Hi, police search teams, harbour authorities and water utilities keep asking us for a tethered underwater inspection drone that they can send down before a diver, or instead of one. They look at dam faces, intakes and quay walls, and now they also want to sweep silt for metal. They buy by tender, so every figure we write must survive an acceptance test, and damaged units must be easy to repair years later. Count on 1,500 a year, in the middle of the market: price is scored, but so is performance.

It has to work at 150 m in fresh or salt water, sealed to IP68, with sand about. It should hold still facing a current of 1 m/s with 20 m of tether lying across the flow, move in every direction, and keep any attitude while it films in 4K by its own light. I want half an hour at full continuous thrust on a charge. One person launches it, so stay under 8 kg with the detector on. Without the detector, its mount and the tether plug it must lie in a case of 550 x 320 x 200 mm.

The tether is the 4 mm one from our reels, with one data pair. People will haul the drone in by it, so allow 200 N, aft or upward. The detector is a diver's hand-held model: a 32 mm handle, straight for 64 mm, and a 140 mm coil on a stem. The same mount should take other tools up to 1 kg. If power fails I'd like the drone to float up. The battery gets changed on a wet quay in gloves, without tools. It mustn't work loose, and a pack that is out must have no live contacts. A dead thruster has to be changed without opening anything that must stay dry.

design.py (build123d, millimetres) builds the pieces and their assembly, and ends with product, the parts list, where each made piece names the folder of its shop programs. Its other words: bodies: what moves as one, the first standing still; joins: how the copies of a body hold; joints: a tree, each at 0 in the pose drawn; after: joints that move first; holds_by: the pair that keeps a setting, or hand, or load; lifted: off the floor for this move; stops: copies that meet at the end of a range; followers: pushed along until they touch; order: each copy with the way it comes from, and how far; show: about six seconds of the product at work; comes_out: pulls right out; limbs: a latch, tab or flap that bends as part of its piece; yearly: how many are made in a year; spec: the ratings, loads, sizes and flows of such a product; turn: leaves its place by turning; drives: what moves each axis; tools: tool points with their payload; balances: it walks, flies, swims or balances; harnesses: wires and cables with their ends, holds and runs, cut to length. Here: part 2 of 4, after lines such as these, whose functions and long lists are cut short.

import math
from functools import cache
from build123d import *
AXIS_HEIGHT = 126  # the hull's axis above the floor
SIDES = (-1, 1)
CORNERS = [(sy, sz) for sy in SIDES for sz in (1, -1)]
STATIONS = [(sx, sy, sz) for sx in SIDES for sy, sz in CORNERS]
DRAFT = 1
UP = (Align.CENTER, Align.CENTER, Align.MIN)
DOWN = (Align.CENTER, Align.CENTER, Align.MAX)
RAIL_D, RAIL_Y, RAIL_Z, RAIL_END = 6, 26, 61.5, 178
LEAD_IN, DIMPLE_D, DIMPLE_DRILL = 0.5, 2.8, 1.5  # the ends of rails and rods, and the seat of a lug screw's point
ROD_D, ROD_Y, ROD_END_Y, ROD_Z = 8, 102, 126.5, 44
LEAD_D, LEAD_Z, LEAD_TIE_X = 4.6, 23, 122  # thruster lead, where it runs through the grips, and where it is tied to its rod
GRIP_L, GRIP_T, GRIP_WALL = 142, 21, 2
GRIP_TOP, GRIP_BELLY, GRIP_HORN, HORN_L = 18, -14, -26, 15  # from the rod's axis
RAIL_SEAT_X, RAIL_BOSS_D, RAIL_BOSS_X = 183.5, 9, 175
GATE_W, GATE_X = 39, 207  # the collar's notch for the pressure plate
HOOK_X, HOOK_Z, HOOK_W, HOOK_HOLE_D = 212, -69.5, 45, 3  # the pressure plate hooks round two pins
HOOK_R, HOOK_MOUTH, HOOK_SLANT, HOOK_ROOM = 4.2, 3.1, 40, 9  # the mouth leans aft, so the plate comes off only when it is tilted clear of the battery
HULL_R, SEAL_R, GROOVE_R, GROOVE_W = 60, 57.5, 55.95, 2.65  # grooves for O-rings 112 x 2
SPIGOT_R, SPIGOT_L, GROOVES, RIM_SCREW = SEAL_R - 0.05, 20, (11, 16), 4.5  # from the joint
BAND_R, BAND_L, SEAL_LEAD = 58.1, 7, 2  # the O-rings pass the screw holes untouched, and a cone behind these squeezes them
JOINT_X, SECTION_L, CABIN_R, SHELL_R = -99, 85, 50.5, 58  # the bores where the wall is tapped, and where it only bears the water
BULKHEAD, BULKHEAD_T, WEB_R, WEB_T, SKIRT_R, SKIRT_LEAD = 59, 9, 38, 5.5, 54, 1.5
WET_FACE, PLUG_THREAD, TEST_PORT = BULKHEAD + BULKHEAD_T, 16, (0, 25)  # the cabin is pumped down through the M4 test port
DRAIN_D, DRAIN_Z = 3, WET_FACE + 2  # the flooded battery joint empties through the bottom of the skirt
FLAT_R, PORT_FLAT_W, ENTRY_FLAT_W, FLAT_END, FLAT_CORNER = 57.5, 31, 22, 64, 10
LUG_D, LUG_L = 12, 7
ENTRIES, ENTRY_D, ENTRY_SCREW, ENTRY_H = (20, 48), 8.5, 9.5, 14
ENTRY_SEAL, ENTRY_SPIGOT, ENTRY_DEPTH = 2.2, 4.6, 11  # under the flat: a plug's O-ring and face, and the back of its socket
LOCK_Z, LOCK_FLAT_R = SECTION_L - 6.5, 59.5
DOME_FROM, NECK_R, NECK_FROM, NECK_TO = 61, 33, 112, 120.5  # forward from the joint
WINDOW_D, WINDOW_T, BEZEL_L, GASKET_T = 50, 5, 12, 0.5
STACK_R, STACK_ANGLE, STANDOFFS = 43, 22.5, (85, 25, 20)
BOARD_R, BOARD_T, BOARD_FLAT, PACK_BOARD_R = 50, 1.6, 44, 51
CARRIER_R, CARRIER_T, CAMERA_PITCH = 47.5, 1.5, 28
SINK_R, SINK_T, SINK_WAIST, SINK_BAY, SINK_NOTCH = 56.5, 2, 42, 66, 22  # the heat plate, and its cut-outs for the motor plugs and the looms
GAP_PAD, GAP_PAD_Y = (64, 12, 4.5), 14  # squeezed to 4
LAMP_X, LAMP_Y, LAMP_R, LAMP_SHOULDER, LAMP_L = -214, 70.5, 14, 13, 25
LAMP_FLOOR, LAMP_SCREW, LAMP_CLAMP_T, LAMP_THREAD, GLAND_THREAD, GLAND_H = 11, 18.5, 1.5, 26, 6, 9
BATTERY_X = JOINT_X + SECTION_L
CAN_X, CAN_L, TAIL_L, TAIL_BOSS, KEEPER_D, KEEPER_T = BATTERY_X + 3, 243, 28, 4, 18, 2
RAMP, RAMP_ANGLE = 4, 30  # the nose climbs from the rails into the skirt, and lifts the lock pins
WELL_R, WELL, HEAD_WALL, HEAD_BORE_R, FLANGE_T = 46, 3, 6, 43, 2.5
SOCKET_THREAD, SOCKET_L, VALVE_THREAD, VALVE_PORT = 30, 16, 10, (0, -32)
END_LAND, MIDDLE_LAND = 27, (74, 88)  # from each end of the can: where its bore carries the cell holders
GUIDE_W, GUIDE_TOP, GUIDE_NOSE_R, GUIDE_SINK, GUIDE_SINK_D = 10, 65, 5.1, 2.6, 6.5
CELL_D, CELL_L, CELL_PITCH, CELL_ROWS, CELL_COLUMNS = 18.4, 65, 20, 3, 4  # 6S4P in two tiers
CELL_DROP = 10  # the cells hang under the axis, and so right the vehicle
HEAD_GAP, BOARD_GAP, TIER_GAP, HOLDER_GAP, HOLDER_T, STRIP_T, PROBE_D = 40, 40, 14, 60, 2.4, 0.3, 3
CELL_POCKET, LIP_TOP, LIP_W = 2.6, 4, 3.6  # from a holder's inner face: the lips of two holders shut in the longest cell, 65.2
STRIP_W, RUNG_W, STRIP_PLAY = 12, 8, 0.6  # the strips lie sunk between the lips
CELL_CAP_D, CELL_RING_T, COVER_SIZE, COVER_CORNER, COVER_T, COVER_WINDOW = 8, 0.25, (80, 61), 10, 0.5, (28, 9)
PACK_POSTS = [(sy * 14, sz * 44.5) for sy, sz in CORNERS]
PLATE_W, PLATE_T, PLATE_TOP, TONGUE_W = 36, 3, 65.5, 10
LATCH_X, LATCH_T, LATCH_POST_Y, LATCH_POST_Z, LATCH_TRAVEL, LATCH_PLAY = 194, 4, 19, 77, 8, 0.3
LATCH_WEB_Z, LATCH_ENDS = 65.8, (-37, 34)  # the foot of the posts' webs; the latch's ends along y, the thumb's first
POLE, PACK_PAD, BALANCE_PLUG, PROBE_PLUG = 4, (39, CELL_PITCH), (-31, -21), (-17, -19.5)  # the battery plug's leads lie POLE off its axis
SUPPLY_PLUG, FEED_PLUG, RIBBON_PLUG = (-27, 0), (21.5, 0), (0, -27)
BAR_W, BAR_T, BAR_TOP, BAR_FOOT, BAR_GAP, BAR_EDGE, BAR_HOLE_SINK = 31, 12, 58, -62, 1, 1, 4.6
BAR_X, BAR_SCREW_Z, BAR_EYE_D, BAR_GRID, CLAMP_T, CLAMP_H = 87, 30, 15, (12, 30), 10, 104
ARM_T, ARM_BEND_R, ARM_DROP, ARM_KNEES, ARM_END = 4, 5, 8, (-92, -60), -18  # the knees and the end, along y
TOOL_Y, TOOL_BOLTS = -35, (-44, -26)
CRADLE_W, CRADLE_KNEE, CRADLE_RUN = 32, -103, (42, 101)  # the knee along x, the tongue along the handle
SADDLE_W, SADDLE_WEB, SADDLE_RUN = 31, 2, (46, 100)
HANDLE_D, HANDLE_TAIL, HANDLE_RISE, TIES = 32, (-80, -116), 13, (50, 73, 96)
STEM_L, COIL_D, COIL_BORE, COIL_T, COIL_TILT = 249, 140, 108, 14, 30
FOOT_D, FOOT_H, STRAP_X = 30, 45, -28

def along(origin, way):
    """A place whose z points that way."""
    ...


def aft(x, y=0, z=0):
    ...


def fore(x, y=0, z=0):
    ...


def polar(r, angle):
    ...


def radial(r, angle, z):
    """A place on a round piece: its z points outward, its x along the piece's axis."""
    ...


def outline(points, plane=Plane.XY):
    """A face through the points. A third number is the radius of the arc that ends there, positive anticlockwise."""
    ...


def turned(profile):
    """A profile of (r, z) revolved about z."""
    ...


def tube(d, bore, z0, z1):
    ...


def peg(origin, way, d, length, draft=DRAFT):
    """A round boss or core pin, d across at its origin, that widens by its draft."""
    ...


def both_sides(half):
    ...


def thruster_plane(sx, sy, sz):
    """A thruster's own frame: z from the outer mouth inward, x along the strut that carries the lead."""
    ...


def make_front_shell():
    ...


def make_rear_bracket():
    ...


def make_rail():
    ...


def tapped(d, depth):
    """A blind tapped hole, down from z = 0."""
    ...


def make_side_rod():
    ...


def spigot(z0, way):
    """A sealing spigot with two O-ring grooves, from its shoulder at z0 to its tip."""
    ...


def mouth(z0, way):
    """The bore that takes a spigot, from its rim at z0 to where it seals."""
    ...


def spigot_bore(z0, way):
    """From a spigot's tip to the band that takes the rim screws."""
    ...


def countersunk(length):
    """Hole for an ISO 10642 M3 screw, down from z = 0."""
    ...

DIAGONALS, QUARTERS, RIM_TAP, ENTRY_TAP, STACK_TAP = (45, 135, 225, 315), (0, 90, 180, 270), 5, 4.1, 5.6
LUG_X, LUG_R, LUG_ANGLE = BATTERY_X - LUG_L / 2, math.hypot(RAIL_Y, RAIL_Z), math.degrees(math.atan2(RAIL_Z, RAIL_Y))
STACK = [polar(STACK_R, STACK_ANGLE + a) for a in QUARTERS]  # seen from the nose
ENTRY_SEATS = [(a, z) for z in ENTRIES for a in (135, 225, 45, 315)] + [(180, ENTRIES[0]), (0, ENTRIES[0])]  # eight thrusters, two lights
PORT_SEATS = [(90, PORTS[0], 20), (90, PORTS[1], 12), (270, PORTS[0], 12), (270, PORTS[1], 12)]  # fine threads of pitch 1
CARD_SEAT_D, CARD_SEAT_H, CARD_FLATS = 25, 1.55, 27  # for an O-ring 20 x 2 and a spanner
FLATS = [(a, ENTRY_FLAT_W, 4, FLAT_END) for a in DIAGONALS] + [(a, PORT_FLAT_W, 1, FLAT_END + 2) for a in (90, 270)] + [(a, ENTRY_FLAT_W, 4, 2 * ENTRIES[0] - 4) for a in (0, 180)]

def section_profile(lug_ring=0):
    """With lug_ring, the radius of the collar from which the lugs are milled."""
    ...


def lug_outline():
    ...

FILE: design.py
def make_connector_section():
    with BuildPart() as lugs:
        extrude(Pos(0, 0, SECTION_L - LUG_L) * lug_outline(), LUG_L, dir=(0, 0, 1))
        Cylinder(HULL_R - 2, 3 * SECTION_L, mode=Mode.SUBTRACT)
    with BuildPart() as section:
        add(turned(section_profile()).rotate(Axis.Z, 22))
        add(lugs.part)
        for angle, width, z0, z1 in FLATS:
            with BuildSketch(radial(FLAT_R, angle, (z0 + z1) / 2)):
                RectangleRounded(z1 - z0, width, FLAT_CORNER)
            extrude(amount=4, mode=Mode.SUBTRACT)
        with Locations(*[radial(FLAT_R, angle, z) for angle, z in ENTRY_SEATS]):
            CounterSinkHole(ENTRY_D / 2, ENTRY_D / 2 + 0.5, 10, 90)
            with Locations((-ENTRY_SCREW, 0), (ENTRY_SCREW, 0)):
                add(tapped(2.5, ENTRY_TAP), mode=Mode.SUBTRACT)
        for angle, z, d in PORT_SEATS:
            with Locations(radial(FLAT_R, angle, z)):
                Hole(d / 2, 10)
        with Locations(radial(FLAT_R, *PORT_SEATS[0][:2])):
            Hole(CARD_SEAT_D / 2, CARD_SEAT_H)
        with Locations(*[radial(LOCK_FLAT_R, angle, LOCK_Z) for angle in (0, 180)]):
            Cylinder(6, 2, align=UP, mode=Mode.SUBTRACT)
            Hole(4, 8)  # M8 x 1
        with Locations(*[radial(BAND_R, angle, -RIM_SCREW) for angle in QUARTERS]):
            add(tapped(3, RIM_TAP), mode=Mode.SUBTRACT)
        with Locations(*[along((-u, v, BULKHEAD), (0, 0, -1)) for u, v in STACK]):
            add(tapped(3, STACK_TAP), mode=Mode.SUBTRACT)
        with Locations((*TEST_PORT, WET_FACE)):
            Hole(2, BULKHEAD_T)  # M4
        with Locations(radial(HULL_R, 270, DRAIN_Z)):
            Hole(DRAIN_D / 2, HULL_R - SKIRT_R + 1)
        for sy, sz in CORNERS:
            with Locations((sy * RAIL_Y, sz * RAIL_Z, SECTION_L)):
                CounterSinkHole(RAIL_D / 2 + 0.05, RAIL_D / 2 + LEAD_IN, LUG_L + 1, 90)
            with Locations((sy * RAIL_Y, sz * RAIL_Z, SECTION_L - LUG_L / 2)):
                Cylinder(1.5, LUG_D, rotation=(-90 * sz, 0, 0), align=UP, mode=Mode.SUBTRACT)  # M3 set screw
    return section.part


DOME_TO, CUP_FLOOR, EYE_R = DOME_FROM + math.sqrt(HULL_R ** 2 - NECK_R ** 2), 107, 19
WINDOW_SEAT = NECK_TO + 0.5 - WINDOW_T
FRONT_CUP = [(HULL_R - 0.3, 0), (HULL_R, 0.3), (HULL_R, DOME_FROM), (NECK_R, DOME_TO, HULL_R), (29.2, DOME_TO), (29.2, DOME_TO + 2.65), (30, DOME_TO + 2.65),
             (30, NECK_TO - 0.8), (29.2, NECK_TO), (WINDOW_D / 2 + 1.6, NECK_TO), (WINDOW_D / 2 + 1.6, NECK_TO - 2.2), (WINDOW_D / 2 + 0.1, NECK_TO - 2.2), (WINDOW_D / 2 + 0.1, WINDOW_SEAT),
             (EYE_R, WINDOW_SEAT), (EYE_R, CUP_FLOOR), (math.sqrt(SHELL_R ** 2 - (CUP_FLOOR - DOME_FROM) ** 2), CUP_FLOOR), (SHELL_R, DOME_FROM, -SHELL_R),
             (SHELL_R, SPIGOT_L + 3), (SEAL_R, SPIGOT_L + 1), *mouth(0, 1)[::-1]]  # the neck is M60 x 1
BEZEL_LIP = WINDOW_SEAT + WINDOW_T + 0.8 * GASKET_T - NECK_FROM
BEZEL = [(30.3, 0), (NECK_R, 0), (NECK_R, BEZEL_L - 0.5), (NECK_R - 0.5, BEZEL_L), (EYE_R + 2, BEZEL_L), (EYE_R, BEZEL_LIP + 0.5), (EYE_R, BEZEL_LIP), (30.3, BEZEL_LIP), (30.3, BEZEL_LIP - 2), (30, BEZEL_LIP - 2), (30, 0.3)]
BEZEL_PITS, PIT_D, PIT_DEPTH = [polar(27, a) for a in DIAGONALS], 6, 1.2


def make_front_cup():
    with BuildPart() as cup:
        add(turned(FRONT_CUP).rotate(Axis.Z, 45))
        with Locations(*[radial(HULL_R, angle, RIM_SCREW) for angle in QUARTERS]):
            add(countersunk(4), mode=Mode.SUBTRACT)
    return cup.part


def make_bezel():
    with BuildPart() as bezel:
        add(turned(BEZEL))
        with Locations(*[(*at, BEZEL_L) for at in BEZEL_PITS]):  # for a pin spanner
            Hole(PIT_D / 2, PIT_DEPTH)
    return bezel.part


def disc(d, thick):
    with BuildPart() as part:
        Cylinder(d / 2, thick, align=UP)
        chamfer(part.edges().filter_by(GeomType.CIRCLE), 0.4)
    return part.part


CARD_FLANGE, CARD_TOP, CARD_LEDGE, CARD_BORE_R, CARD_CAP_FLOOR = 2, 11.8, 3.3, 13.5, 14
CARD_GROOVE, CARD_GROOVE_R, CARD_RELIEF = (2.6, 2.6 + GROOVE_W), 11.9, (6.25, 7.75)  # an O-ring 23.5 x 2, squeezed 20%, with a full land between it and the thread
CARD_LAND_R = CARD_BORE_R - 0.06
CARD_NECK = [(8, -8), (9.3, -8), (10, -7.3), (10, -3), (9.3, -3), (9.3, -1.4), (10, -1.4), (10, 0), (14.9, 0), (14.9, CARD_FLANGE), (CARD_LAND_R, CARD_FLANGE),
             (CARD_LAND_R, CARD_GROOVE[0]), (CARD_GROOVE_R, CARD_GROOVE[0]), (CARD_GROOVE_R, CARD_GROOVE[1]), (CARD_LAND_R, CARD_GROOVE[1]), (CARD_LAND_R, CARD_RELIEF[0] - 0.2),
             (CARD_LAND_R - 0.2, CARD_RELIEF[0]), (12.3, CARD_RELIEF[0]), (12.3, CARD_RELIEF[1]), (13, CARD_RELIEF[1]), (13, CARD_TOP - 0.7), (12.3, CARD_TOP),
             (9.9, CARD_TOP), (9.5, CARD_TOP - 0.4), (9.5, CARD_LEDGE), (8, CARD_LEDGE)]  # M20 x 1 below, M26 x 1 above
CARD_CAP = [(CARD_BORE_R + 0.5, CARD_FLANGE), (15.6, CARD_FLANGE), (15.9, CARD_FLANGE + 0.3), (15.9, 15.1), (15.3, 15.7), (0, 15.7), (0, CARD_CAP_FLOOR), (13.3, CARD_CAP_FLOOR), (13.3, 12), (13, 12),
            (13, CARD_RELIEF[0] + 0.9), (CARD_BORE_R, CARD_RELIEF[0] + 0.4), (CARD_BORE_R, CARD_FLANGE + 0.9)]


def make_card_neck():
    with BuildPart() as neck:
        add(turned(CARD_NECK))
        Box(2 * CARD_FLATS, CARD_FLATS, 2 * CARD_FLATS, mode=Mode.INTERSECT)
    return neck.part


def make_card_cap():
    with BuildPart() as cap:
        add(turned(CARD_CAP))
    return cap.part


def make_card_plug():
    with BuildPart() as plug:  # hollow over the card, which stands 5 out of its reader; two fingers take it by its head
        add(turned([(0, 0.3), (7.4, 0.3), (7.6, -4), (9, -4), (9.6, -3.2), (9.6, -2), (9.35, -1.6), (9.35, 0), (11.1, 0), (12, 0.9), (12, 1.6), (11.6, 2), (0, 2)]))
    return plug.part


def make_card_reader():
    with BuildPart() as reader:
        add(turned([(0, -8), (7.95, -8), (7.95, CARD_LEDGE), (9, CARD_LEDGE), (9, CARD_LEDGE + 1.5), (0, CARD_LEDGE + 1.5)]))
        with Locations((0, 0, CARD_LEDGE + 1.5)):
            Box(11.4, 1.2, 10, align=DOWN, mode=Mode.SUBTRACT)  # microSD
    return reader.part


ENTRY_PINS, ENTRY_PIN_D, ENTRY_PIN_L = [polar(2.2, a) for a in (90, 210, 330)], 1.6, 4


def make_penetrator():
    with BuildPart() as entry:
        r = ENTRY_D / 2 - 0.05
        groove = [(r, -ENTRY_SEAL - 1), (3.08, -ENTRY_SEAL - 1), (3.08, 1 - ENTRY_SEAL), (r, 1 - ENTRY_SEAL)]
        add(turned([(0, -ENTRY_SPIGOT), (r - 0.5, -ENTRY_SPIGOT), (r, 0.5 - ENTRY_SPIGOT), *groove, (r, 0), (6, 0), (5.7, ENTRY_H + 4), (4.7, ENTRY_H + 5, 1.1), (0, ENTRY_H + 5)]))
        with Locations(*[(*at, -ENTRY_SPIGOT) for at in ENTRY_PINS]):
            Cylinder(ENTRY_PIN_D / 2, ENTRY_PIN_L, align=DOWN)
        with BuildSketch() as flange:
            add(outline(both_sides([(2, -7.2), (ENTRY_SCREW + 3, -2.8), (ENTRY_SCREW + 3, 2.8), (2, 7.2)])))
            fillet(flange.vertices(), 2.5)
            with Locations((-ENTRY_SCREW, 0), (ENTRY_SCREW, 0)):
                Circle(1.4, mode=Mode.SUBTRACT)
        extrude(amount=2.5)
        add(peg((0, 9, ENTRY_H), (0, -1, 0), 6.4, 9, 6))
    return entry.part


def make_entry_socket():
    r, collar, face = ENTRY_D / 2 - 0.03, ENTRY_D / 2 + 1, -ENTRY_SPIGOT - 0.2
    wall = math.sqrt(CABIN_R ** 2 - collar ** 2) - FLAT_R
    with BuildPart() as socket:  # bonded in from inside, while a dummy plug clocks it
        add(turned([(0, -ENTRY_DEPTH), (collar, -ENTRY_DEPTH), (collar, wall), (r, wall), (r, face - 0.3), (r - 0.3, face), (0, face)]))
        with Locations(*[(*at, face) for at in ENTRY_PINS]):
            Hole(ENTRY_PIN_D / 2 + 0.02, ENTRY_PIN_L + 0.3)
    return socket.part


PORT_KEY, TETHER_KEYS, ACCESSORY_KEYS = (1.2, 1.6), (0,), (120, 240)  # a key's height and width, and where the keys stand: neither port takes the other's plug


def keyed_socket(keys):
    with BuildPart() as socket:
        add(turned([(0, -8), (5.4, -8), (6, -7.4), (6, 0), (9, 0), (9, 2), (7, 2), (7, 8.4), (6.4, 9), (4.6, 9), (4.6, 2), (0, 2)]))
        with Locations(*[Rot(0, 0, angle) * Pos(4.6, 0, 2) for angle in keys]):
            Box(2 * PORT_KEY[0], PORT_KEY[1], 6.5, align=UP)
    return socket.part


def make_panel_socket():
    return keyed_socket(TETHER_KEYS)


def make_accessory_socket():
    return keyed_socket(ACCESSORY_KEYS)


PLUG_L = 50


def make_tether_plug():
    with BuildPart() as plug:
        add(turned([(0, 2.5), (4.5, 2.5), (4.5, 9), (7, 9), (7, 3), (8.5, 3), (8.5, 19), (6.3, 20), (6.3, 25), (8, 26), (8, PLUG_L - 1), (7, PLUG_L), (0, PLUG_L)]))
        with Locations((0, 0, 12), (0, 0, 36)), PolarLocations(8.7, 10):
            Cylinder(1.2, 13, mode=Mode.SUBTRACT)
        with Locations(*[Rot(0, 0, angle) * Pos(4.6, 0, 2) for angle in TETHER_KEYS]):
            Box(2 * PORT_KEY[0] + 0.2, PORT_KEY[1] + 0.2, 7, align=UP, mode=Mode.SUBTRACT)
    return plug.part


def make_socket_cap():
    with BuildPart() as cap:
        add(turned([(0, 9), (7, 9), (7, 2.5), (8.5, 2.5), (8.5, 10.4), (7.9, 11), (0, 11)]))
    return cap.part


def make_depth_sensor():
    with BuildPart() as sensor:
        add(turned([(0, -8), (5.4, -8), (6, -7.4), (6, 0), (12, 0), (12, 4.4), (11.4, 5), (0, 5)]))
        with Locations((0, 0, 5), *[(*polar(6, 60 * k), 5) for k in range(6)]):
            Hole(1.1, 3)
    return sensor.part


BOSS_R, BOSS_L, BOSS_SEALS, BOSS_BORE_R = 10.7, 12.3, (6.3, 9.3), 10.8  # O-rings 19 x 1.5, squeezed 0.2
PLUG_SEAT, SOCKET_SEAT, SEAT_DEPTH = 18, 31, 1.15  # bores of the O-rings under the two flanges, which the sea presses onto their walls


def seat_groove(bore, way):
    """A face groove for a cord of 1.5, from z = 0."""
    return [(bore / 2, 0), (bore / 2, way * SEAT_DEPTH), (bore / 2 + 2, way * SEAT_DEPTH), (bore / 2 + 2, 0)]


def make_battery_plug():
    r, grooves = PLUG_THREAD / 2, [p for z in BOSS_SEALS for p in ((BOSS_R, z - 1), (9.5, z - 1), (9.5, z + 1), (BOSS_R, z + 1))]
    with BuildPart() as plug:  # pin, sleeve and pilot ring are coaxial, so it mates however its thread ends
        add(turned([(0, -BULKHEAD_T), (r - 0.6, -BULKHEAD_T), (r, 0.6 - BULKHEAD_T), (r, 0), *seat_groove(PLUG_SEAT, 1), (12.7, 0), (12.7, FLANGE_T), (BOSS_R, FLANGE_T), *grooves,
                    (BOSS_R, BOSS_L - 1), (BOSS_R - 1, BOSS_L), (8, BOSS_L), (8, 5), (2.5, 5), (2.5, BOSS_L - 1.1), (1.9, BOSS_L - 0.5), (0, BOSS_L - 0.5)]))
        Box(24, 40, 40, mode=Mode.INTERSECT)  # spanner flats
    return plug.part


def make_battery_socket():
    r, floor = SOCKET_THREAD / 2, BOSS_L - WELL
    with BuildPart() as socket:
        add(turned([(13.1, -FLANGE_T), (20, -FLANGE_T), (20, 0), *seat_groove(SOCKET_SEAT, -1)[::-1], (r, 0), (r, HEAD_WALL + 1), (13, HEAD_WALL + 3), (13, SOCKET_L), (0, SOCKET_L),
                    (0, floor), (2.55, floor), (2.55, 2.5), (7.3, 2.5), (7.9, 3.1), (7.9, floor), (BOSS_BORE_R, floor), (BOSS_BORE_R, 1.4), (11.7, -0.7), (13.1, -0.7)]))
        Box(38, 60, 60, mode=Mode.INTERSECT)  # spanner flats
    return socket.part


def make_relief_valve():
    r = VALVE_THREAD / 2
    with BuildPart() as valve:
        add(turned([(0, 0), (r, 0), (r, 13.4), (r - 0.6, 14), (0, 14)]))
        with BuildSketch():
            RegularPolygon(8, 6, major_radius=False)
        extrude(amount=-FLANGE_T)
        add(tube(9, 8, -FLANGE_T, -1), mode=Mode.SUBTRACT)  # round the poppet
    return valve.part


LOCK_THREAD, LOCK_TRAVEL = 5.3, 4


def make_lock_body():
    with BuildPart() as body:
        Cylinder(4, LOCK_THREAD, align=DOWN)
        chamfer(body.edges().group_by(Axis.Z)[0], 0.6)
        with BuildSketch():
            RegularPolygon(5, 6, major_radius=False)
        extrude(amount=8)
        Cylinder(2.03, 30, mode=Mode.SUBTRACT)
    return body.part


def make_lock_knob():
    tip = -LOCK_THREAD - LOCK_TRAVEL
    with BuildPart() as knob:
        add(turned([(0, tip), (1.6, tip), (2, tip + 0.4), (2, 8), (5, 8), (5, 14), (8, 17, -4), (8, 20), (7, 21), (4.5, 21), (3.5, 19.5), (0, 19.5)]))
    return knob.part


def round_board(radius, holes, flat=None):
    with BuildPart() as board:
        with BuildSketch():
            Circle(radius)
            if flat:
                Rectangle(2 * flat, 2 * flat, mode=Mode.INTERSECT)
            with Locations(*holes):
                Circle(1.6, mode=Mode.SUBTRACT)
        extrude(amount=BOARD_T)
    return board.part


def make_driver_board():
    return round_board(BOARD_R, STACK, BOARD_FLAT)


def make_control_board():
    return round_board(BOARD_R, STACK, BOARD_FLAT)


def make_heat_plate():
    with BuildPart() as plate:  # the gap pads behind the bridges press it onto the end of the spigot
        with BuildSketch() as plan:
            Circle(SINK_R)
            with Locations(*[(0, side * (SINK_WAIST + SINK_R) / 2) for side in SIDES]):
                Rectangle(SINK_BAY, SINK_R, mode=Mode.SUBTRACT)
            with Locations((-SINK_R, 0), (SINK_R, 0)):
                Rectangle(30, SINK_NOTCH, mode=Mode.SUBTRACT)
            with Locations(SUPPLY_PLUG):
                Rectangle(30, 13, mode=Mode.SUBTRACT)
            fillet(plan.vertices(), 2)
            with Locations(*STACK[::2]):  # two long standoffs locate it
                Circle(3.3, mode=Mode.SUBTRACT)
        extrude(amount=SINK_T)
    return plate.part


def make_gap_pad():
    with BuildPart() as pad:
        Box(*GAP_PAD, align=UP)
    return pad.part


CAMERA_SCREWS, CARRIER_WINDOW = [(sy * CAMERA_PITCH / 2, sz * CAMERA_PITCH / 2) for sy, sz in CORNERS], (18, 14)
CARRIER_VENTS = [polar(33, a) for a in QUARTERS]


def make_camera_carrier():
    with BuildPart() as carrier:
        with BuildSketch():
            Circle(CARRIER_R)
            RectangleRounded(*CARRIER_WINDOW, 3, mode=Mode.SUBTRACT)
            for holes, d in ((STACK, 3.4), (CAMERA_SCREWS, 2.4), (CARRIER_VENTS, 18)):
                with Locations(*holes):
                    Circle(d / 2, mode=Mode.SUBTRACT)
        extrude(amount=CARRIER_T)
    return carrier.part


def make_camera():
    with BuildPart() as camera:
        Box(34, 34, 14, align=UP)
        fillet(camera.edges().filter_by(Axis.Z), 2)
        add(turned([(0, 14), (9, 14), (9, 24), (7, 24), (7, 32), (10, 34), (10, 38), (7, 38), (6.5, 37.4), (0, 39, 14)]))
        with Locations(*CAMERA_SCREWS):
            Cylinder(1, 6, align=UP, mode=Mode.SUBTRACT)
    return camera.part


# ---------------------------------------------------------------- lights

LAMP_GLASS_D, LAMP_GLASS_T, LAMP_SEAT, LAMP_NOTCH = 21.5, 3, 7, (2, 1)
LAMP_SEAL_R, LAMP_SEAL_L, LAMP_THREAD_L = 11.95, 1.9, 3.9  # the O-ring drops through the thread, and a cone leads it into its bore
LAMP_POD = [(LAMP_THREAD / 2 + 0.2, 0), (LAMP_R - 0.3, 0), (LAMP_R, 0.3), (LAMP_R, LAMP_SHOULDER), (11.5, LAMP_SHOULDER), (11.5, 16), (6, LAMP_L), (4, LAMP_L), (4, LAMP_L - GLAND_THREAD - 2),
            (3.5, LAMP_L - GLAND_THREAD - 2), (3.5, LAMP_FLOOR), (9.6, LAMP_FLOOR), (9.6, LAMP_SEAT), (LAMP_SEAL_R, LAMP_SEAT), (LAMP_SEAL_R, LAMP_SEAT - LAMP_SEAL_L),
            (LAMP_THREAD / 2 - 0.54, LAMP_THREAD_L), (LAMP_THREAD / 2, LAMP_THREAD_L), (LAMP_THREAD / 2, 0.2)]  # M26 x 1 at the mouth, M8 x 1 at the tail
LAMP_RING = [(10.8, 0.1), (LAMP_THREAD / 2 - 0.5, 0.1), (LAMP_THREAD / 2, 0.6), (LAMP_THREAD / 2, 3.3), (LAMP_THREAD / 2 - 0.7, LAMP_SEAT - LAMP_GLASS_T), (9.7, LAMP_SEAT - LAMP_GLASS_T), (9.7, 3)]


def make_lamp_pod():
    with BuildPart() as pod:
        add(turned(LAMP_POD))
    return pod.part


def make_lamp_ring():
    with BuildPart() as keeper:
        add(turned(LAMP_RING))
        Box(LAMP_NOTCH[0], 2 * LAMP_R, LAMP_NOTCH[1], align=UP, mode=Mode.SUBTRACT)  # for a lens spanner
    return keeper.part


LAMP_BOARD_R, LAMP_BOARD_T, LAMP_PAD_T = 9.1, 0.8, 0.25


def make_lamp_board():
    with BuildPart() as board:
        Cylinder(LAMP_BOARD_R, LAMP_BOARD_T, align=UP)
    return board.part


def make_lamp_gland():
    with BuildPart() as gland:
        add(turned([(0, -GLAND_THREAD), (3.4, -GLAND_THREAD), (4, 0.6 - GLAND_THREAD), (4, GLAND_H), (0, GLAND_H)]))
        with BuildSketch():
            RegularPolygon(5.5, 6, major_radius=False)
        extrude(amount=3)
        Hole(LEAD_D / 2 + 0.05)
    return gland.part


def make_lamp_clamp():
    with BuildPart() as clamp:
        with BuildSketch() as plan:
            Circle(LAMP_R)
            SlotCenterToCenter(2 * LAMP_SCREW, 6.4)
            fillet([v for v in plan.vertices() if abs(v.X) < LAMP_R and abs(v.Y) > 1], 2)
            Circle(11.9, mode=Mode.SUBTRACT)
            with Locations((-LAMP_SCREW, 0), (LAMP_SCREW, 0)):
                Circle(1.25, mode=Mode.SUBTRACT)
        extrude(amount=LAMP_CLAMP_T)
    return clamp.part


# ---------------------------------------------------------------- battery cabin

def can_bore(z0, way):
    """Half of the can's bore, from its rim at z0."""
    start, end = MIDDLE_LAND
    lands = [(SEAL_R, END_LAND), (SHELL_R, END_LAND + 2), (SHELL_R, start - 2), (SEAL_R, start), (SEAL_R, end), (SHELL_R, end + 2)]
    return mouth(z0, way) + [(r, z0 + way * z) for r, z in lands]


NOSE, NOSE_R, FLANGE_L = WET_FACE + 0.5 - SECTION_L, SKIRT_R - 0.2, CAN_X - BATTERY_X  # the head's front face counts from the cabin's rim
LOCK_GROOVE, WELL_FLOOR = (LOCK_Z - SECTION_L - 2.2, LOCK_Z - SECTION_L + 2.2), NOSE + WELL
BATTERY_HEAD = [(SOCKET_THREAD / 2, WELL_FLOOR), (WELL_R, WELL_FLOOR), (WELL_R + 1, NOSE), (NOSE_R - RAMP, NOSE), (NOSE_R, NOSE + RAMP / math.tan(math.radians(RAMP_ANGLE))),
                (NOSE_R, LOCK_GROOVE[0]), (NOSE_R - RAMP, LOCK_GROOVE[0]), (NOSE_R - RAMP, LOCK_GROOVE[1]), (NOSE_R, LOCK_GROOVE[1]), (NOSE_R, 0), (HULL_R, 0), (HULL_R, FLANGE_L),
                *spigot(FLANGE_L, 1), *spigot_bore(FLANGE_L, 1), (CABIN_R, 0), (HEAD_BORE_R, 0), (HEAD_BORE_R, WELL_FLOOR + HEAD_WALL), (SOCKET_THREAD / 2, WELL_FLOOR + HEAD_WALL)]
BATTERY_CAN = [(HULL_R - 0.3, 0), (HULL_R, 0.3), (HULL_R, CAN_L - 0.3), (HULL_R - 0.3, CAN_L), *can_bore(CAN_L, -1), *can_bore(0, 1)[::-1]]
TAIL_FLOOR, RECESS_R, RECESS = TAIL_L - 3.5, 54.5, (3 - RIM_SCREW, 8)
BATTERY_TAIL = [*spigot(0, -1)[::-1], (HULL_R, 0), (52, 17, 22.1), (24, TAIL_L, 50), (KEEPER_D / 2, TAIL_L), (KEEPER_D / 2, TAIL_L + TAIL_BOSS), (0, TAIL_L + TAIL_BOSS),
                (0, TAIL_FLOOR), (24, TAIL_FLOOR), (CABIN_R, 13.7, -46.5), (CABIN_R, RECESS[1]), (RECESS_R, RECESS[1]), (RECESS_R, RECESS[0]), (CABIN_R, RECESS[0]), *spigot_bore(0, -1)[::-1]]
TAIL_X, TAIL_FACE = CAN_X + CAN_L, CAN_X + CAN_L + TAIL_L
RING_W, RING_REACH, RING_CORNER, RING_WIRE, RING_END, RING_TAP = 26, 26, 3.5, 2.8, 4, 4.6  # its ends lie in two blind pockets, which centre it
RING_GROOVE, RING_POCKET = RING_WIRE + 0.1, RING_END + 0.2


def make_battery_head():
    with BuildPart() as head:
        add(turned(BATTERY_HEAD).rotate(Axis.Z, 45))
        with Locations(*[radial(BAND_R, angle, FLANGE_L + RIM_SCREW) for angle in QUARTERS]):
            add(tapped(3, RIM_TAP), mode=Mode.SUBTRACT)
        with Locations(*PACK_POSTS):
            add(tapped(3, STACK_TAP), mode=Mode.SUBTRACT)
        with Locations(VALVE_PORT):
            Hole(VALVE_THREAD / 2)  # M10 x 1
    return head.part


def make_battery_can():
    with BuildPart() as can:
        add(turned(BATTERY_CAN).rotate(Axis.Z, 45))
        with Locations(*[radial(HULL_R, angle, z) for angle in QUARTERS for z in (RIM_SCREW, CAN_L - RIM_SCREW)]):
            add(countersunk(4), mode=Mode.SUBTRACT)
    return can.part


def make_battery_tail():
    with BuildPart() as tail:
        add(turned(BATTERY_TAIL).rotate(Axis.Z, 45))
        with Locations(*[radial(BAND_R, angle, -RIM_SCREW) for angle in QUARTERS]):
            add(tapped(3, RIM_TAP), mode=Mode.SUBTRACT)
        with Locations((0, 0, TAIL_L + TAIL_BOSS)):
            add(tapped(3, RING_TAP), mode=Mode.SUBTRACT)
        with BuildSketch(Plane.XY.offset(TAIL_L + TAIL_BOSS)):
            for side in SIDES:
                SlotCenterPoint((0, side * KEEPER_D / 2), (0, side * RING_POCKET), RING_WIRE + 0.2)
        extrude(amount=-RING_GROOVE, mode=Mode.SUBTRACT)
    return tail.part


def guide_section():
    half = GUIDE_W / 2
    foot = math.sqrt(HULL_R ** 2 - half ** 2)
    return outline([(-half, foot), (half, foot, -HULL_R), (half, GUIDE_TOP - half), (0, GUIDE_TOP, half), (-half, GUIDE_TOP - half, half)])


def make_battery_guide():
    with BuildPart() as guide:
        extrude(guide_section(), CAN_L)
        with BuildSketch(Plane.XZ):  # the round nose finds the tunnel
            with Locations((0, CAN_L)):
                SlotOverall(2 * CAN_L, 2 * GUIDE_NOSE_R, rotation=90)
        extrude(amount=-2 * GUIDE_TOP, mode=Mode.INTERSECT)
        with Locations(*[radial(GUIDE_TOP, 90, z) for z in (RIM_SCREW, CAN_L - RIM_SCREW)]):
            CounterBoreHole(1.7, GUIDE_SINK_D / 2, GUIDE_SINK)
    return guide.part


def make_pull_ring():
    half, r = RING_W / 2, RING_CORNER
    with BuildPart() as bail:
        with BuildLine() as path:
            FilletPolyline((0, RING_END), (0, half), (half - RING_REACH, half), radius=r)
            CenterArc((half - RING_REACH, 0), half, 90, 180)
            FilletPolyline((half - RING_REACH, -half), (0, -half), (0, -RING_END), radius=r)
        with BuildSketch(Plane.XZ.offset(-RING_END)):
            Circle(RING_WIRE / 2)
        sweep(path=path.line)
    return bail.part


def make_ring_keeper():
    with BuildPart() as keeper:
        Cylinder(KEEPER_D / 2, KEEPER_T, align=UP)
        with Locations((0, 0, KEEPER_T)):
            add(countersunk(KEEPER_T + 1), mode=Mode.SUBTRACT)
    return keeper.part


CELLS = [((k - (CELL_COLUMNS - 1) / 2) * CELL_PITCH, (1 - row) * CELL_PITCH - CELL_DROP) for row in range(CELL_ROWS) for k in range(CELL_COLUMNS)]

def make_cell_holder():
    with BuildPart() as holder:
        with BuildSketch():
            Circle(SEAL_R - 0.15)  # its corners bear in the can
            Rectangle(83, 98, mode=Mode.INTERSECT)
            with Locations((0, 30)):
                RectangleRounded(60, 14, 5, mode=Mode.SUBTRACT)
            for holes, d in ((CELLS, CELL_D + 0.2), (PACK_POSTS, 3.4)):
                with Locations(*holes):
                    Circle(d / 2, mode=Mode.SUBTRACT)
        extrude(amount=HOLDER_T)
        with BuildSketch(Plane.XY.offset(HOLDER_T)):  # the lips
            with Locations((0, -CELL_DROP)):
                with GridLocations(CELL_PITCH, CELL_PITCH, CELL_COLUMNS, CELL_ROWS - 1):
                    RectangleRounded(CELL_PITCH - RUNG_W - STRIP_PLAY, CELL_PITCH - STRIP_W - STRIP_PLAY, 1.5)
                with GridLocations(1, (CELL_ROWS - 1) * CELL_PITCH + STRIP_W + STRIP_PLAY + LIP_W, 1, 2):
                    RectangleRounded(STRIP_L, LIP_W, 1.5)
        extrude(amount=LIP_TOP - HOLDER_T)
        with Locations(*CELLS):
            Cylinder(CELL_D / 2 + 0.1, CELL_POCKET, align=UP, mode=Mode.SUBTRACT)
    return holder.part


def make_cell():
    r, shoulder = CELL_D / 2, CELL_L - CELL_RING_T
    with BuildPart() as cell:  # flat-topped, for welding
        add(turned([(0, 0), (r - 0.4, 0), (r, 0.5), (r, shoulder - 0.5), (r - 0.4, shoulder), (CELL_CAP_D / 2, shoulder), (CELL_CAP_D / 2, CELL_L), (0, CELL_L)]))
    return cell.part


def make_strip_cover():
    with BuildPart() as cover:  # the heavy wire is soldered through its window, which is then filled with silicone
        with BuildSketch():
            RectangleRounded(*COVER_SIZE, COVER_CORNER)
            with Locations((0, CELL_PITCH)):
                SlotOverall(*COVER_WINDOW, mode=Mode.SUBTRACT)
        extrude(amount=COVER_T)
    return cover.part


STRIP_L, STRIP_TAB = (CELL_COLUMNS - 1) * CELL_PITCH + 10, 44.5


def cell_strip(rows):
    """Joins one row of cells, or two with a tab for the balance wire."""
    with BuildPart() as strip:
        with BuildSketch():
            with GridLocations(1, CELL_PITCH, 1, rows):
                RectangleRounded(STRIP_L, STRIP_W, 3)
            if rows > 1:
                with GridLocations(CELL_PITCH, 1, CELL_COLUMNS - 1, 1):
                    Rectangle(RUNG_W, CELL_PITCH)
                with Locations((STRIP_TAB - 7, CELL_PITCH / 2)):
                    RectangleRounded(20, 5, 2)
        extrude(amount=STRIP_T)
    return strip.part


def make_end_strip():
    return cell_strip(1)


def make_link_strip():
    return cell_strip(2)


def make_protection_board():
    with BuildPart() as board:
        add(round_board(PACK_BOARD_R, PACK_POSTS))
        with Locations(*[at for side in SIDES for at in ((side * POLE, 0), (side * PACK_PAD[0], -side * PACK_PAD[1]))]):  # the heavy wires
            Hole(1.8)
    return board.part


def make_pressure_plate():
    t, face, nose = PLATE_T / 2, TAIL_FACE + PLATE_T / 2, LATCH_X + LATCH_PLAY / 2
    top, bump = PLATE_TOP + t, TAIL_FACE + TAIL_BOSS + 5
    with BuildLine() as spine:
        FilletPolyline((HOOK_X, HOOK_Z), (face - 21, -top), (face, -42), (face, -19), (bump, -12), (bump, 12), (face, 19), (face, 42), (face - 21, top), (nose - 2, top),
                       radius=[22, 40, 4, 4, 4, 4, 40, 22])
    sections = [Plane.XZ.offset(side * PLATE_W / 2) * Wire(spine.edges()).offset_2d(t - 0.2 * abs(side)) for side in (-1, 0, 1)]
    with BuildPart() as plate:
        add(Solid.make_loft(sections, ruled=True))
        with BuildSketch(Plane.XZ):  # the tab that the latch holds
            with Locations((nose - 2, top + 1.4)):
                Rectangle(4, 6.6)
        extrude(amount=TONGUE_W, both=True, taper=DRAFT)
        for sy in SIDES:  # the tongue
            extrude(outline([(0, sy * TONGUE_W / 2), (GATE_X + 2, sy * TONGUE_W / 2), (GATE_X + 6, sy * (PLATE_W / 2 + 1)), (0, sy * (PLATE_W / 2 + 1))]), 100, mode=Mode.SUBTRACT)
        add(along((HOOK_X, 0, HOOK_Z), (0, 1, 0)) * turned([(0, -PLATE_W / 2), (HOOK_R - 0.2, -PLATE_W / 2), (HOOK_R, 0), (HOOK_R - 0.2, PLATE_W / 2), (0, PLATE_W / 2)]))
        with Locations(along((HOOK_X, 0, HOOK_Z), (0, 1, 0))):
            add(turned([(0, -20), (1.9, -20), (1.7, 0), (1.9, 20), (0, 20)]), mode=Mode.SUBTRACT)
        gap = lambda wider: both_sides([(HOOK_MOUTH / 2 + wider, 0), (HOOK_MOUTH / 2 + wider, 2 * HOOK_R)])
        opening = Solid.make_loft([outline(gap(0.2 * abs(side)), Plane.XZ.offset(side * 19)).outer_wire() for side in (-1, 0, 1)], ruled=True)
        add(Pos(HOOK_X, 0, HOOK_Z) * Rot(0, HOOK_SLANT, 0) * opening, mode=Mode.SUBTRACT)
    return plate.part


SLOT_W, CATCH_Y, CATCH_L, CATCH_T = 5.2, LATCH_TRAVEL / 2 - LATCH_POST_Y, 16, 2.6
TOOTH_W, TOOTH_H = 6.1, 1.05  # at both ends of the travel a post lies against a 45 degree flank of the catch's tooth
CATCH_Z = LATCH_POST_Z - SLOT_W / 2 - CATCH_T / 2


def make_latch():
    low, gate, (thumb, end) = PLATE_TOP + PLATE_T + 0.3, TONGUE_W / 2 + 0.5, LATCH_ENDS
    root, tip, over, under = CATCH_Y - CATCH_L, CATCH_Y + TOOTH_W / 2, CATCH_Z + CATCH_T / 2, CATCH_Z - CATCH_T / 2
    with BuildPart() as latch:
        with BuildSketch() as plan:
            add(outline([(thumb, low - 7), (thumb + 7, low - 7), (thumb + 11, low), (end, low), (end, LATCH_POST_Z + 4), (thumb, LATCH_POST_Z + 4, 150)]))
            fillet(plan.vertices(), 2)
            with Locations((LATCH_TRAVEL, low)):
                RectangleRounded(2 * gate, 8.8, 0.5, mode=Mode.SUBTRACT)
            with Locations(*[(sy * LATCH_POST_Y + LATCH_TRAVEL / 2, LATCH_POST_Z) for sy in SIDES]):
                SlotOverall(LATCH_TRAVEL + SLOT_W, SLOT_W, mode=Mode.SUBTRACT)
            add(outline([(root, low - 1), (tip + 1, low - 1), (tip + 1, over + 1.3), (root, over + 1.3)]), mode=Mode.SUBTRACT)
            add(outline([(root, under), (tip, under), (tip, over), (tip - TOOTH_H, over + TOOTH_H), (tip - TOOTH_W + TOOTH_H, over + TOOTH_H), (tip - TOOTH_W, over), (root, over)]))
            fillet([v for v in plan.vertices() if abs(v.X - root) < 0.01], 0.45)
        extrude(amount=LATCH_T)
        edge = LATCH_TRAVEL - gate  # its ramp draws the plate's tab home
        extrude(outline([(edge - 3, 0), (edge + 0.6, 0), (edge + 0.6, 1.2)], Plane.XZ.offset(1 - low)), -4.4, mode=Mode.SUBTRACT)
        with BuildSketch(Plane.XY.offset(LATCH_T)):  # thumb ribs
            with Locations((thumb + 1.5, low + 2), (thumb + 4.5, low + 2)):
                SlotOverall(12, 1.5, rotation=90)
        extrude(amount=1.5, taper=5)
    return latch.part


# ---------------------------------------------------------------- side bars and tool

BAR_HOLES = [(u * BAR_GRID[0], v * BAR_GRID[1] / 2) for u in (-1, 0, 1) for v in SIDES]
BAR_GROOVES = ((ROD_Z, ROD_D), (LEAD_Z, 5))  # height and diameter
BAR_FEET, FOOT_TAP = [(u * 9.5, BAR_FOOT, BAR_GAP / 2 + BAR_T / 2) for u in SIDES], 8.7


def bar_grooves():
    return [aft(-BAR_W, side * at) * tube(d, 0, 0, 2 * BAR_W) for at, d in BAR_GROOVES for side in SIDES]


def make_side_bar():
    with BuildPart() as bar:
        with Locations((0, (BAR_TOP + BAR_FOOT) / 2, BAR_GAP / 2)):
            Box(BAR_W, BAR_TOP - BAR_FOOT, BAR_T, align=UP)
        chamfer(bar.edges().group_by(Axis.Z)[-1], BAR_EDGE)
        add(bar_grooves(), mode=Mode.SUBTRACT)
        with Locations((0, -BAR_SCREW_Z), (0, BAR_SCREW_Z)):
            Hole(4.2)
        with Locations((0, 0, BAR_GAP / 2 + BAR_T)):
            CounterSinkHole(BAR_EYE_D / 2, BAR_EYE_D / 2 + BAR_EDGE, counter_sink_angle=90)
            with Locations(*BAR_HOLES):
                CounterSinkHole(2, BAR_HOLE_SINK / 2, counter_sink_angle=90)  # M4
        with Locations(*[along(at, (0, -1, 0)) for at in BAR_FEET]):
            add(tapped(4, FOOT_TAP), mode=Mode.SUBTRACT)
    return bar.part


def make_bar_clamp():
    with BuildPart() as clamp:
        with Locations((0, 0, -BAR_GAP / 2)):
            Box(BAR_W, CLAMP_H, CLAMP_T, align=DOWN)
        add(bar_grooves(), mode=Mode.SUBTRACT)
        Hole(BAR_EYE_D / 2)
        with Locations((0, -BAR_SCREW_Z), (0, BAR_SCREW_Z)):
            Hole(4)  # M8
    return clamp.part


ARM_UNDER = BAR_FOOT - ARM_DROP - ARM_T
ARM_LINE = [(-ROD_Y - BAR_GAP / 2 - BAR_T, BAR_FOOT - ARM_T / 2), (ARM_KNEES[0], BAR_FOOT - ARM_T / 2), (ARM_KNEES[1], ARM_UNDER + ARM_T / 2), (ARM_END, ARM_UNDER + ARM_T / 2)]
NEST = HANDLE_D / 2 + SADDLE_WEB  # the handle's axis under the cradle
HANDLE = Plane((HANDLE_TAIL[0], TOOL_Y, HANDLE_TAIL[1]), x_dir=(0, -1, 0), z_dir=(-polar(1, HANDLE_RISE)[0], 0, polar(1, HANDLE_RISE)[1]))
CRADLE_TONGUE = [HANDLE.from_local_coords((0, NEST + ARM_T / 2, run)) for run in CRADLE_RUN]
CRADLE_LINE = [(BAR_W / 2 - BAR_X, ARM_UNDER - ARM_T / 2), (CRADLE_KNEE, ARM_UNDER - ARM_T / 2), *[(p.X, p.Z) for p in CRADLE_TONGUE]]


def bent_strip(plane, line, width):
    with BuildPart(mode=Mode.PRIVATE) as strip:
        with BuildLine(plane) as path:
            FilletPolyline(line, radius=ARM_BEND_R + ARM_T / 2)
        with BuildSketch(Plane(path.line @ 0, x_dir=plane.z_dir, z_dir=path.line % 0)):
            Rectangle(width, ARM_T)
        sweep(path=path.line)
    return strip.part


def make_tool_arm():
    with BuildPart() as arm:
        add(bent_strip(Plane.YZ, ARM_LINE, BAR_W))
        for holes, d in (([(x, -ROD_Y - out) for x, z, out in BAR_FEET], 4.5), ([(0, y) for y in TOOL_BOLTS], 5.5)):
            with Locations(*holes):
                Cylinder(d / 2, 200, mode=Mode.SUBTRACT)
    return arm.part


def make_tool_cradle():
    with BuildPart() as cradle:
        add(bent_strip(Plane.XZ.offset(-TOOL_Y), CRADLE_LINE, CRADLE_W))
        with Locations(*[(-BAR_X, y, ARM_UNDER) for y in TOOL_BOLTS]):
            Hole(2.75, 2 * ARM_T)
    return cradle.part


def make_tool_saddle():
    start, end = SADDLE_RUN
    with BuildPart() as saddle:  # the ties draw the handle into its rubber trough
        with BuildSketch(Plane.XZ.offset(-NEST)):
            with Locations((0, (start + end) / 2)):
                RectangleRounded(SADDLE_W, end - start, 2)
        extrude(amount=NEST / 2, taper=2)
        Cylinder(HANDLE_D / 2, 3 * end, mode=Mode.SUBTRACT)
    return saddle.part


def band(inside, width):
    """A strap 1 thick, drawn tight round an outline."""
    with BuildPart() as strap:
        with BuildSketch():
            add(inside)
            offset(amount=1)
            add(inside, mode=Mode.SUBTRACT)
        extrude(amount=width / 2, both=True)
    return strap.part


def make_tool_tie():
    r, top = HANDLE_D / 2, NEST + ARM_T
    with BuildPart() as tie:
        add(band(outline([(-r, 0), (0, -r, r), (r, 0, r), (r, top), (-r, top)]), 4.8))
        with Locations((r + 3, 6, 0)):
            Box(5, 6, 7)
    return tie.part


def make_grip_strap():
    r = GRIP_T / 2
    return band(outline([(-r, GRIP_BELLY), (r, GRIP_BELLY), (r, GRIP_TOP - r + 1), (1, GRIP_TOP, r - 1), (-1, GRIP_TOP), (-r, GRIP_TOP - r + 1, r - 1)]), 16)


def make_foot():
    r = FOOT_D / 2
    with BuildPart() as foot:
        add(turned([(0, -FOOT_H), (r - 6, -FOOT_H), (r, 6 - FOOT_H, 6), (r, -FOOT_H / 2), (10, 0), (2.5, 0), (2.5, -8), (0, -8)]))
    return foot.part


def make_detector_handle():
    r = HANDLE_D / 2
    with BuildPart() as handle:
        add(turned([(0, 0), (7, 0), (11, 4, 4), (11, 26), (r, 36), (r, 100), (9, 127), (9, STEM_L), (0, STEM_L + 9, 9)]))
        with Locations((0, 0, STEM_L)):  # the coil's pivot
            Cylinder(3, 44, rotation=(0, 90, 0))
    return handle.part


def make_detector_coil():
    centre, low = COIL_D / 2 - 3, -13 - COIL_T / 2
    with BuildPart() as coil:
        with BuildSketch(Plane.XY.offset(low)) as plan:
            with Locations((centre, 0)):
                Circle(COIL_D / 2)
            with BuildSketch(mode=Mode.SUBTRACT) as eye:
                with Locations((centre, 0)):
                    Circle(COIL_BORE / 2)
                with Locations((centre + 115, 0), (centre - 122, 0)):
                    Circle(80, mode=Mode.SUBTRACT)
                fillet([v for v in eye.vertices() if abs(v.Y) > 1], 6)
        extrude(amount=COIL_T)
        fillet(coil.edges().filter_by(Axis.Z, reverse=True), 4)
        with BuildSketch(Plane.XY.offset(low)):
            with Locations((centre + 54, 0)):
                RectangleRounded(10, 38, 2)
        extrude(amount=COIL_T, mode=Mode.SUBTRACT)
        Cylinder(9.5, 18, rotation=(90, 0, 0), mode=Mode.SUBTRACT)
        for y in (-9, 21):
            extrude(outline([(6, low + 5), (24, low + 5), (24, low + COIL_T), (6, 7), (-8, -4, 9.2)], Plane.XZ.offset(-y)), 12)
        Cylinder(3, 50, rotation=(90, 0, 0), mode=Mode.SUBTRACT)
    return coil.part


# ---------------------------------------------------------------- standard parts

def screw(head, d, length, key, tip=0.12):
    """A screw under the head's profile, with a hexagon socket or, without a key, a cross."""
    top = head[-1][1]
    with BuildPart() as part:
        add(turned([(0, -length), (d / 2 - min(tip, 0.4) * d, -length), (d / 2, tip * d - length), *head, (0, top)]))
        with BuildSketch(Plane.XY.offset(top)):
            if key:
                RegularPolygon(key / 2, 6, major_radius=False)
            else:
                Rectangle(d, d / 4)
                Rectangle(d / 4, d)
        extrude(amount=-0.4 * d, mode=Mode.SUBTRACT)
    return part.part


def cap_screw(d, length):
    across, key = {2: (3.8, 1.5), 4: (7, 3), 8: (13, 6)}[d]
    return screw([(d / 2, 0), (across / 2, 0), (across / 2, 0.9 * d), (across / 2 - 0.08 * d, d)], d, length, key)


def button_screw(d, length):
    return screw([(d / 2, 0), (0.95 * d, 0), (0.95 * d, 0.08 * d), (0.4 * d, 0.55 * d, d)], d, length, 0.6 * d)


def pan_screw(d, length, tip=0.12):
    across, high = {2.2: (4.2, 1.8), 2.5: (5, 2.1), 2.9: (5.5, 2.4), 3: (5.6, 2.4), 4: (8, 3.1)}[d]
    return screw([(d / 2, 0), (across / 2, 0), (across / 2, high / 2), (0.32 * across, high, d)], d, length, 0, tip)


def make_side_screw():
    """A pan head M4 x 10 with its captive plain washer and spring washer, pressed flat."""
    washers = [(2, 0), (3.9, 0), (3.9, 0.5), (3.3, 0.5), (3.3, 1.5)]
    return screw([*washers, (3.5, 1.5), (3.5, 2.9), (2.3, 4.1, 3.5)], 4, 8.5, 0)


def flat_screw(length):
    return screw([(1.5, -1.86), (3.36, 0)], 3, length, 2)


def set_screw(d, length, tip=0.12):
    return screw([(d / 2, 0)], d, length, d / 2, tip)


def make_grooved_pin():
    with BuildPart() as pin:  # ISO 8746, 3 x 12
        add(turned([(0, -12), (1.15, -12), (1.5, -11.1), (1.5, 0), (2.6, 0), (0, 1.8, 2.8)]))
        with PolarLocations(1.5, 3):
            Box(0.6, 0.6, 12, rotation=(0, 0, 45), align=DOWN, mode=Mode.SUBTRACT)
        for side in SIDES:
            with PolarLocations(1.39, 3, 17 * side):
                Cylinder(0.21, 11, align=DOWN)
    return pin.part


def make_lock_nut():
    with BuildPart() as nut:
        with BuildSketch():
            RegularPolygon(4, 6, major_radius=False)
        extrude(amount=4.7)
        with Locations((0, 0, 4.7)):
            Cone(3.75, 3.2, 1.5, align=UP)
        Hole(2.5)
    return nut.part


def standoff(length, stud):
    with BuildPart() as post:
        with BuildSketch():
            RegularPolygon(2.75, 6, major_radius=False)
        extrude(amount=length)
        Cylinder(1.5, stud, align=DOWN)
        with Locations((0, 0, length)):
            Hole(1.5, 7)
    return post.part


BALL_PATH, BALL_R = 2.45, 0.5  # of a 683


def make_bearing_outer():
    with BuildPart() as outer:
        add(turned([(2.2, 0), (3.2, 0), (3.5, 0.3), (3.5, 2.7), (3.2, 3), (2.2, 3)]))
        with Locations((0, 0, 1.5)):
            Torus(BALL_PATH, BALL_R)
    return outer.part


def make_bearing_inner():
    with BuildPart() as inner:
        add(tube(4.3, 3, 0, 3))
        with Locations((0, 0, 1.5)):
            Torus(BALL_PATH, BALL_R + 0.03, mode=Mode.SUBTRACT)
    return inner.part


def o_ring(bore, cord):
    with BuildPart() as seal:
        Torus((bore + cord) / 2, cord / 2)
    return seal.part


# ---------------------------------------------------------------- places

LIFT = Pos(0, 0, AXIS_HEIGHT) * Rot(0, 0, -90)
THRUSTERS = [LIFT * thruster_plane(*station).location for station in STATIONS]
HANDS = [-sx * sy * sz for sx, sy, sz in STATIONS]
SECTION, CUP = LIFT * aft(JOINT_X), LIFT * fore(JOINT_X)
ENTRY_AT = [SECTION * radial(FLAT_R, angle, z) * Rot(0, 0, 180 * (angle in (135, 180, 315))) for angle, z in ENTRY_SEATS]
CARD_AT, TETHER_AT, SENSOR_AT, SPARE_AT = (SECTION * radial(FLAT_R, angle, z) for angle, z, d in PORT_SEATS)
LOCK_AT = [SECTION * radial(LOCK_FLAT_R, angle, LOCK_Z) for angle in (180, 0)]
STACK_AT = LIFT * fore(JOINT_X + BULKHEAD)
SINK_AT = STACK_AT * Pos(0, 0, BULKHEAD + SPIGOT_L)
DRIVER_AT = STACK_AT * Pos(0, 0, STANDOFFS[0])
CONTROL_AT = DRIVER_AT * Pos(0, 0, BOARD_T + STANDOFFS[1])
CARRIER_AT = CONTROL_AT * Pos(0, 0, BOARD_T + STANDOFFS[2])
LAMPS = [LIFT * aft(LAMP_X, sy * LAMP_Y) for sy in SIDES]
HEAD, CAN, TAIL = LIFT * aft(BATTERY_X), LIFT * aft(CAN_X), LIFT * aft(TAIL_X)
BOSS = TAIL * Pos(0, 0, TAIL_L + TAIL_BOSS)
PROTECTION_X = BATTERY_X + HEAD_GAP
HOLDER_X = [PROTECTION_X + BOARD_T + BOARD_GAP + tier * (HOLDER_GAP + TIER_GAP + 2 * HOLDER_T) + k * (HOLDER_GAP + HOLDER_T) for tier in (0, 1) for k in (0, 1)]
TIER_X = [x + HOLDER_T + (HOLDER_GAP - CELL_L) / 2 for x in HOLDER_X[::2]]
END_STRIPS = [(TIER_X[0] - STRIP_T, 1), (TIER_X[0] + CELL_L, -1), (TIER_X[1] - STRIP_T, 1), (TIER_X[1] + CELL_L, -1)]  # x, and the row up or down
END_AT = [LIFT * aft(x, 0, row * CELL_PITCH - CELL_DROP) for x, row in END_STRIPS]
TAB_AT = [LIFT * aft(x, 0, -CELL_DROP) for x, row in END_STRIPS]  # each link's tab lies beside the middle row
LINK_AT = [place * Pos(0, 0, STRIP_T * (row < 0)) * Rot(90 - 90 * row, 0, 0) * Pos(0, -CELL_PITCH / 2) for place, (x, row) in zip(TAB_AT, END_STRIPS)]
HOLDER_AT = [LIFT * (aft(x) if k % 2 else fore(x + HOLDER_T)) for k, x in enumerate(HOLDER_X)]
COVER_AT = [place * Pos(0, -CELL_DROP, LIP_TOP) * Rot(0, 0, 90 - 90 * row) for place, (x, row) in zip(HOLDER_AT, END_STRIPS)]
CELL_AT = [LIFT * (aft(x, y, z) if z + CELL_DROP else fore(x + CELL_L, y, z)) for x in TIER_X for y, z in CELLS]
PROBE_AT = [LIFT * aft(x + 18, -CELL_PITCH / 2, CELL_PITCH - CELL_DROP + (CELL_D + PROBE_D) / 2) for x in TIER_X]
BARS = [LIFT * Plane.XZ.offset(ROD_Y).location * Pos(sx * BAR_X, 0, 0) for sx in SIDES]
TOOL = LIFT * HANDLE.location
PLATE_PINS = [LIFT * along((HOOK_X, sy * (HOOK_W / 2 - 0.7), HOOK_Z), (0, sy, 0)) for sy in SIDES]
LATCH_POSTS = [LIFT * aft(LATCH_X + LATCH_T + LATCH_PLAY, sy * LATCH_POST_Y, LATCH_POST_Z) for sy in SIDES]


def grip_place(sy, sz, face):
    return LIFT * Plane((0, sy * ROD_Y, sz * ROD_Z), x_dir=(-sy * sz * face, 0, 0), z_dir=(0, sy * face, 0)).location


def handed(hand):
    return [place for place, own in zip(THRUSTERS, HANDS) if own == hand]


def spread(piece, places, offsets=((0, 0, 0),)):
    """A copy at each offset of each place."""
    return [place * (at if isinstance(at, Location) else Pos(*at)) * piece for place in places for at in offsets]


if __name__ == "__main__":
    flip = Rot(180, 0, 0)
    assembly = Compound(children=[
        SECTION * make_connector_section(),  # Connector section-1
        CUP * make_front_cup(),  # Front cup-1
        *spread(o_ring(112, 2), [CUP, CAN, TAIL * flip], [(0, 0, z) for z in GROOVES]),  # Hull O-ring
        *spread(flat_screw(6), [CUP], [radial(HULL_R, a, RIM_SCREW) for a in QUARTERS]),  # Cup screw
        CUP * Pos(0, 0, WINDOW_SEAT) * disc(WINDOW_D, WINDOW_T),  # Window-1
        CUP * Pos(0, 0, NECK_TO - 1) * o_ring(50, 2),  # Window O-ring-1
        CUP * Pos(0, 0, WINDOW_SEAT + WINDOW_T) * tube(60, 40, 0, GASKET_T),  # Window gasket-1
        CUP * Pos(0, 0, NECK_FROM) * make_bezel(),  # Bezel-1
        *spread(make_entry_socket(), ENTRY_AT),  # Entry socket
        *spread(make_penetrator(), ENTRY_AT),  # Penetrator
        *spread(o_ring(6, 1.5), ENTRY_AT, [(0, 0, -ENTRY_SEAL)]),  # Penetrator O-ring
        *spread(pan_screw(2.5, 6), ENTRY_AT, [(side * ENTRY_SCREW, 0, 2.5) for side in SIDES]),  # Penetrator screw
        CARD_AT * Pos(0, 0, -CARD_SEAT_H / 2) * o_ring(20, 2),  # Neck O-ring-1
        CARD_AT * make_card_neck(),  # Card neck-1
        CARD_AT * make_card_reader(),  # Card reader-1
        CARD_AT * Pos(0, 0, CARD_TOP) * make_card_plug(),  # Card plug-1
        CARD_AT * Pos(0, 0, sum(CARD_GROOVE) / 2) * o_ring(23.5, 2),  # Card O-ring-1
        CARD_AT * make_card_cap(),  # Card cap-1
        TETHER_AT * make_panel_socket(),  # Panel socket-1
        SPARE_AT * make_accessory_socket(),  # Accessory socket-1
        TETHER_AT * make_tether_plug(),  # Tether plug-1
        SPARE_AT * make_socket_cap(),  # Socket cap-1
        SENSOR_AT * make_depth_sensor(),  # Depth sensor-1
        SECTION * Pos(0, 0, WET_FACE) * make_battery_plug(),  # Battery plug-1
        SECTION * Pos(0, 0, WET_FACE + SEAT_DEPTH / 2) * o_ring(PLUG_SEAT, 1.5),  # Bulkhead O-ring-1
        *spread(o_ring(19, 1.5), [SECTION], [(0, 0, WET_FACE + z) for z in BOSS_SEALS]),  # Plug O-ring
        SECTION * Pos(*TEST_PORT, WET_FACE) * pan_screw(4, 6),  # Test screw-1
        *spread(make_lock_body(), LOCK_AT),  # Lock body
        *spread(make_lock_knob(), LOCK_AT),  # Lock knob
        *spread(standoff(STANDOFFS[0], 5), [STACK_AT], STACK),  # Long standoff
        SINK_AT * make_heat_plate(),  # Heat plate-1
        *spread(make_gap_pad(), [SINK_AT], [(0, side * GAP_PAD_Y, SINK_T) for side in SIDES]),  # Gap pad
        DRIVER_AT * make_driver_board(),  # Driver board-1
        *spread(standoff(STANDOFFS[1], 6), [DRIVER_AT * Pos(0, 0, BOARD_T)], STACK),  # Board standoff
        CONTROL_AT * make_control_board(),  # Control board-1
        *spread(standoff(STANDOFFS[2], 6), [CONTROL_AT * Pos(0, 0, BOARD_T)], STACK),  # Camera standoff
        CARRIER_AT * make_camera_carrier(),  # Camera carrier-1
        CARRIER_AT * Pos(0, 0, CARRIER_T) * make_camera(),  # Camera-1
        *spread(cap_screw(2, 6), [CARRIER_AT * flip], CAMERA_SCREWS),  # Camera screw
        *spread(pan_screw(3, 6), [CARRIER_AT * Pos(0, 0, CARRIER_T)], STACK),  # Carrier screw

        LIFT * make_front_shell(),  # Front shell-1
        LIFT * make_rear_bracket(),  # Rear bracket-1
        *spread(make_rail(), [LIFT], [Pos(0, sy * RAIL_Y, sz * RAIL_Z) * Rot(90 - 90 * sz, 0, 0) for sy, sz in CORNERS]),  # Rail
        *spread(set_screw(3, 4, 0.37), [LIFT], [along((LUG_X, sy * RAIL_Y, sz * (RAIL_Z + RAIL_D / 2 + 3)), (0, 0, sz)) for sy, sz in CORNERS]),  # Lug screw
        *spread(pan_screw(3, 12), [LIFT], [along((sx * RAIL_SEAT_X, sy * RAIL_Y, sz * RAIL_Z), (sx, 0, 0)) for sx, sy, sz in STATIONS]),  # Rail screw
        *spread(make_side_rod(), [LIFT], [Pos(0, sy * ROD_Y, sz * ROD_Z) * Rot(90 - 90 * sy, 0, 0) for sy, sz in CORNERS]),  # Side rod
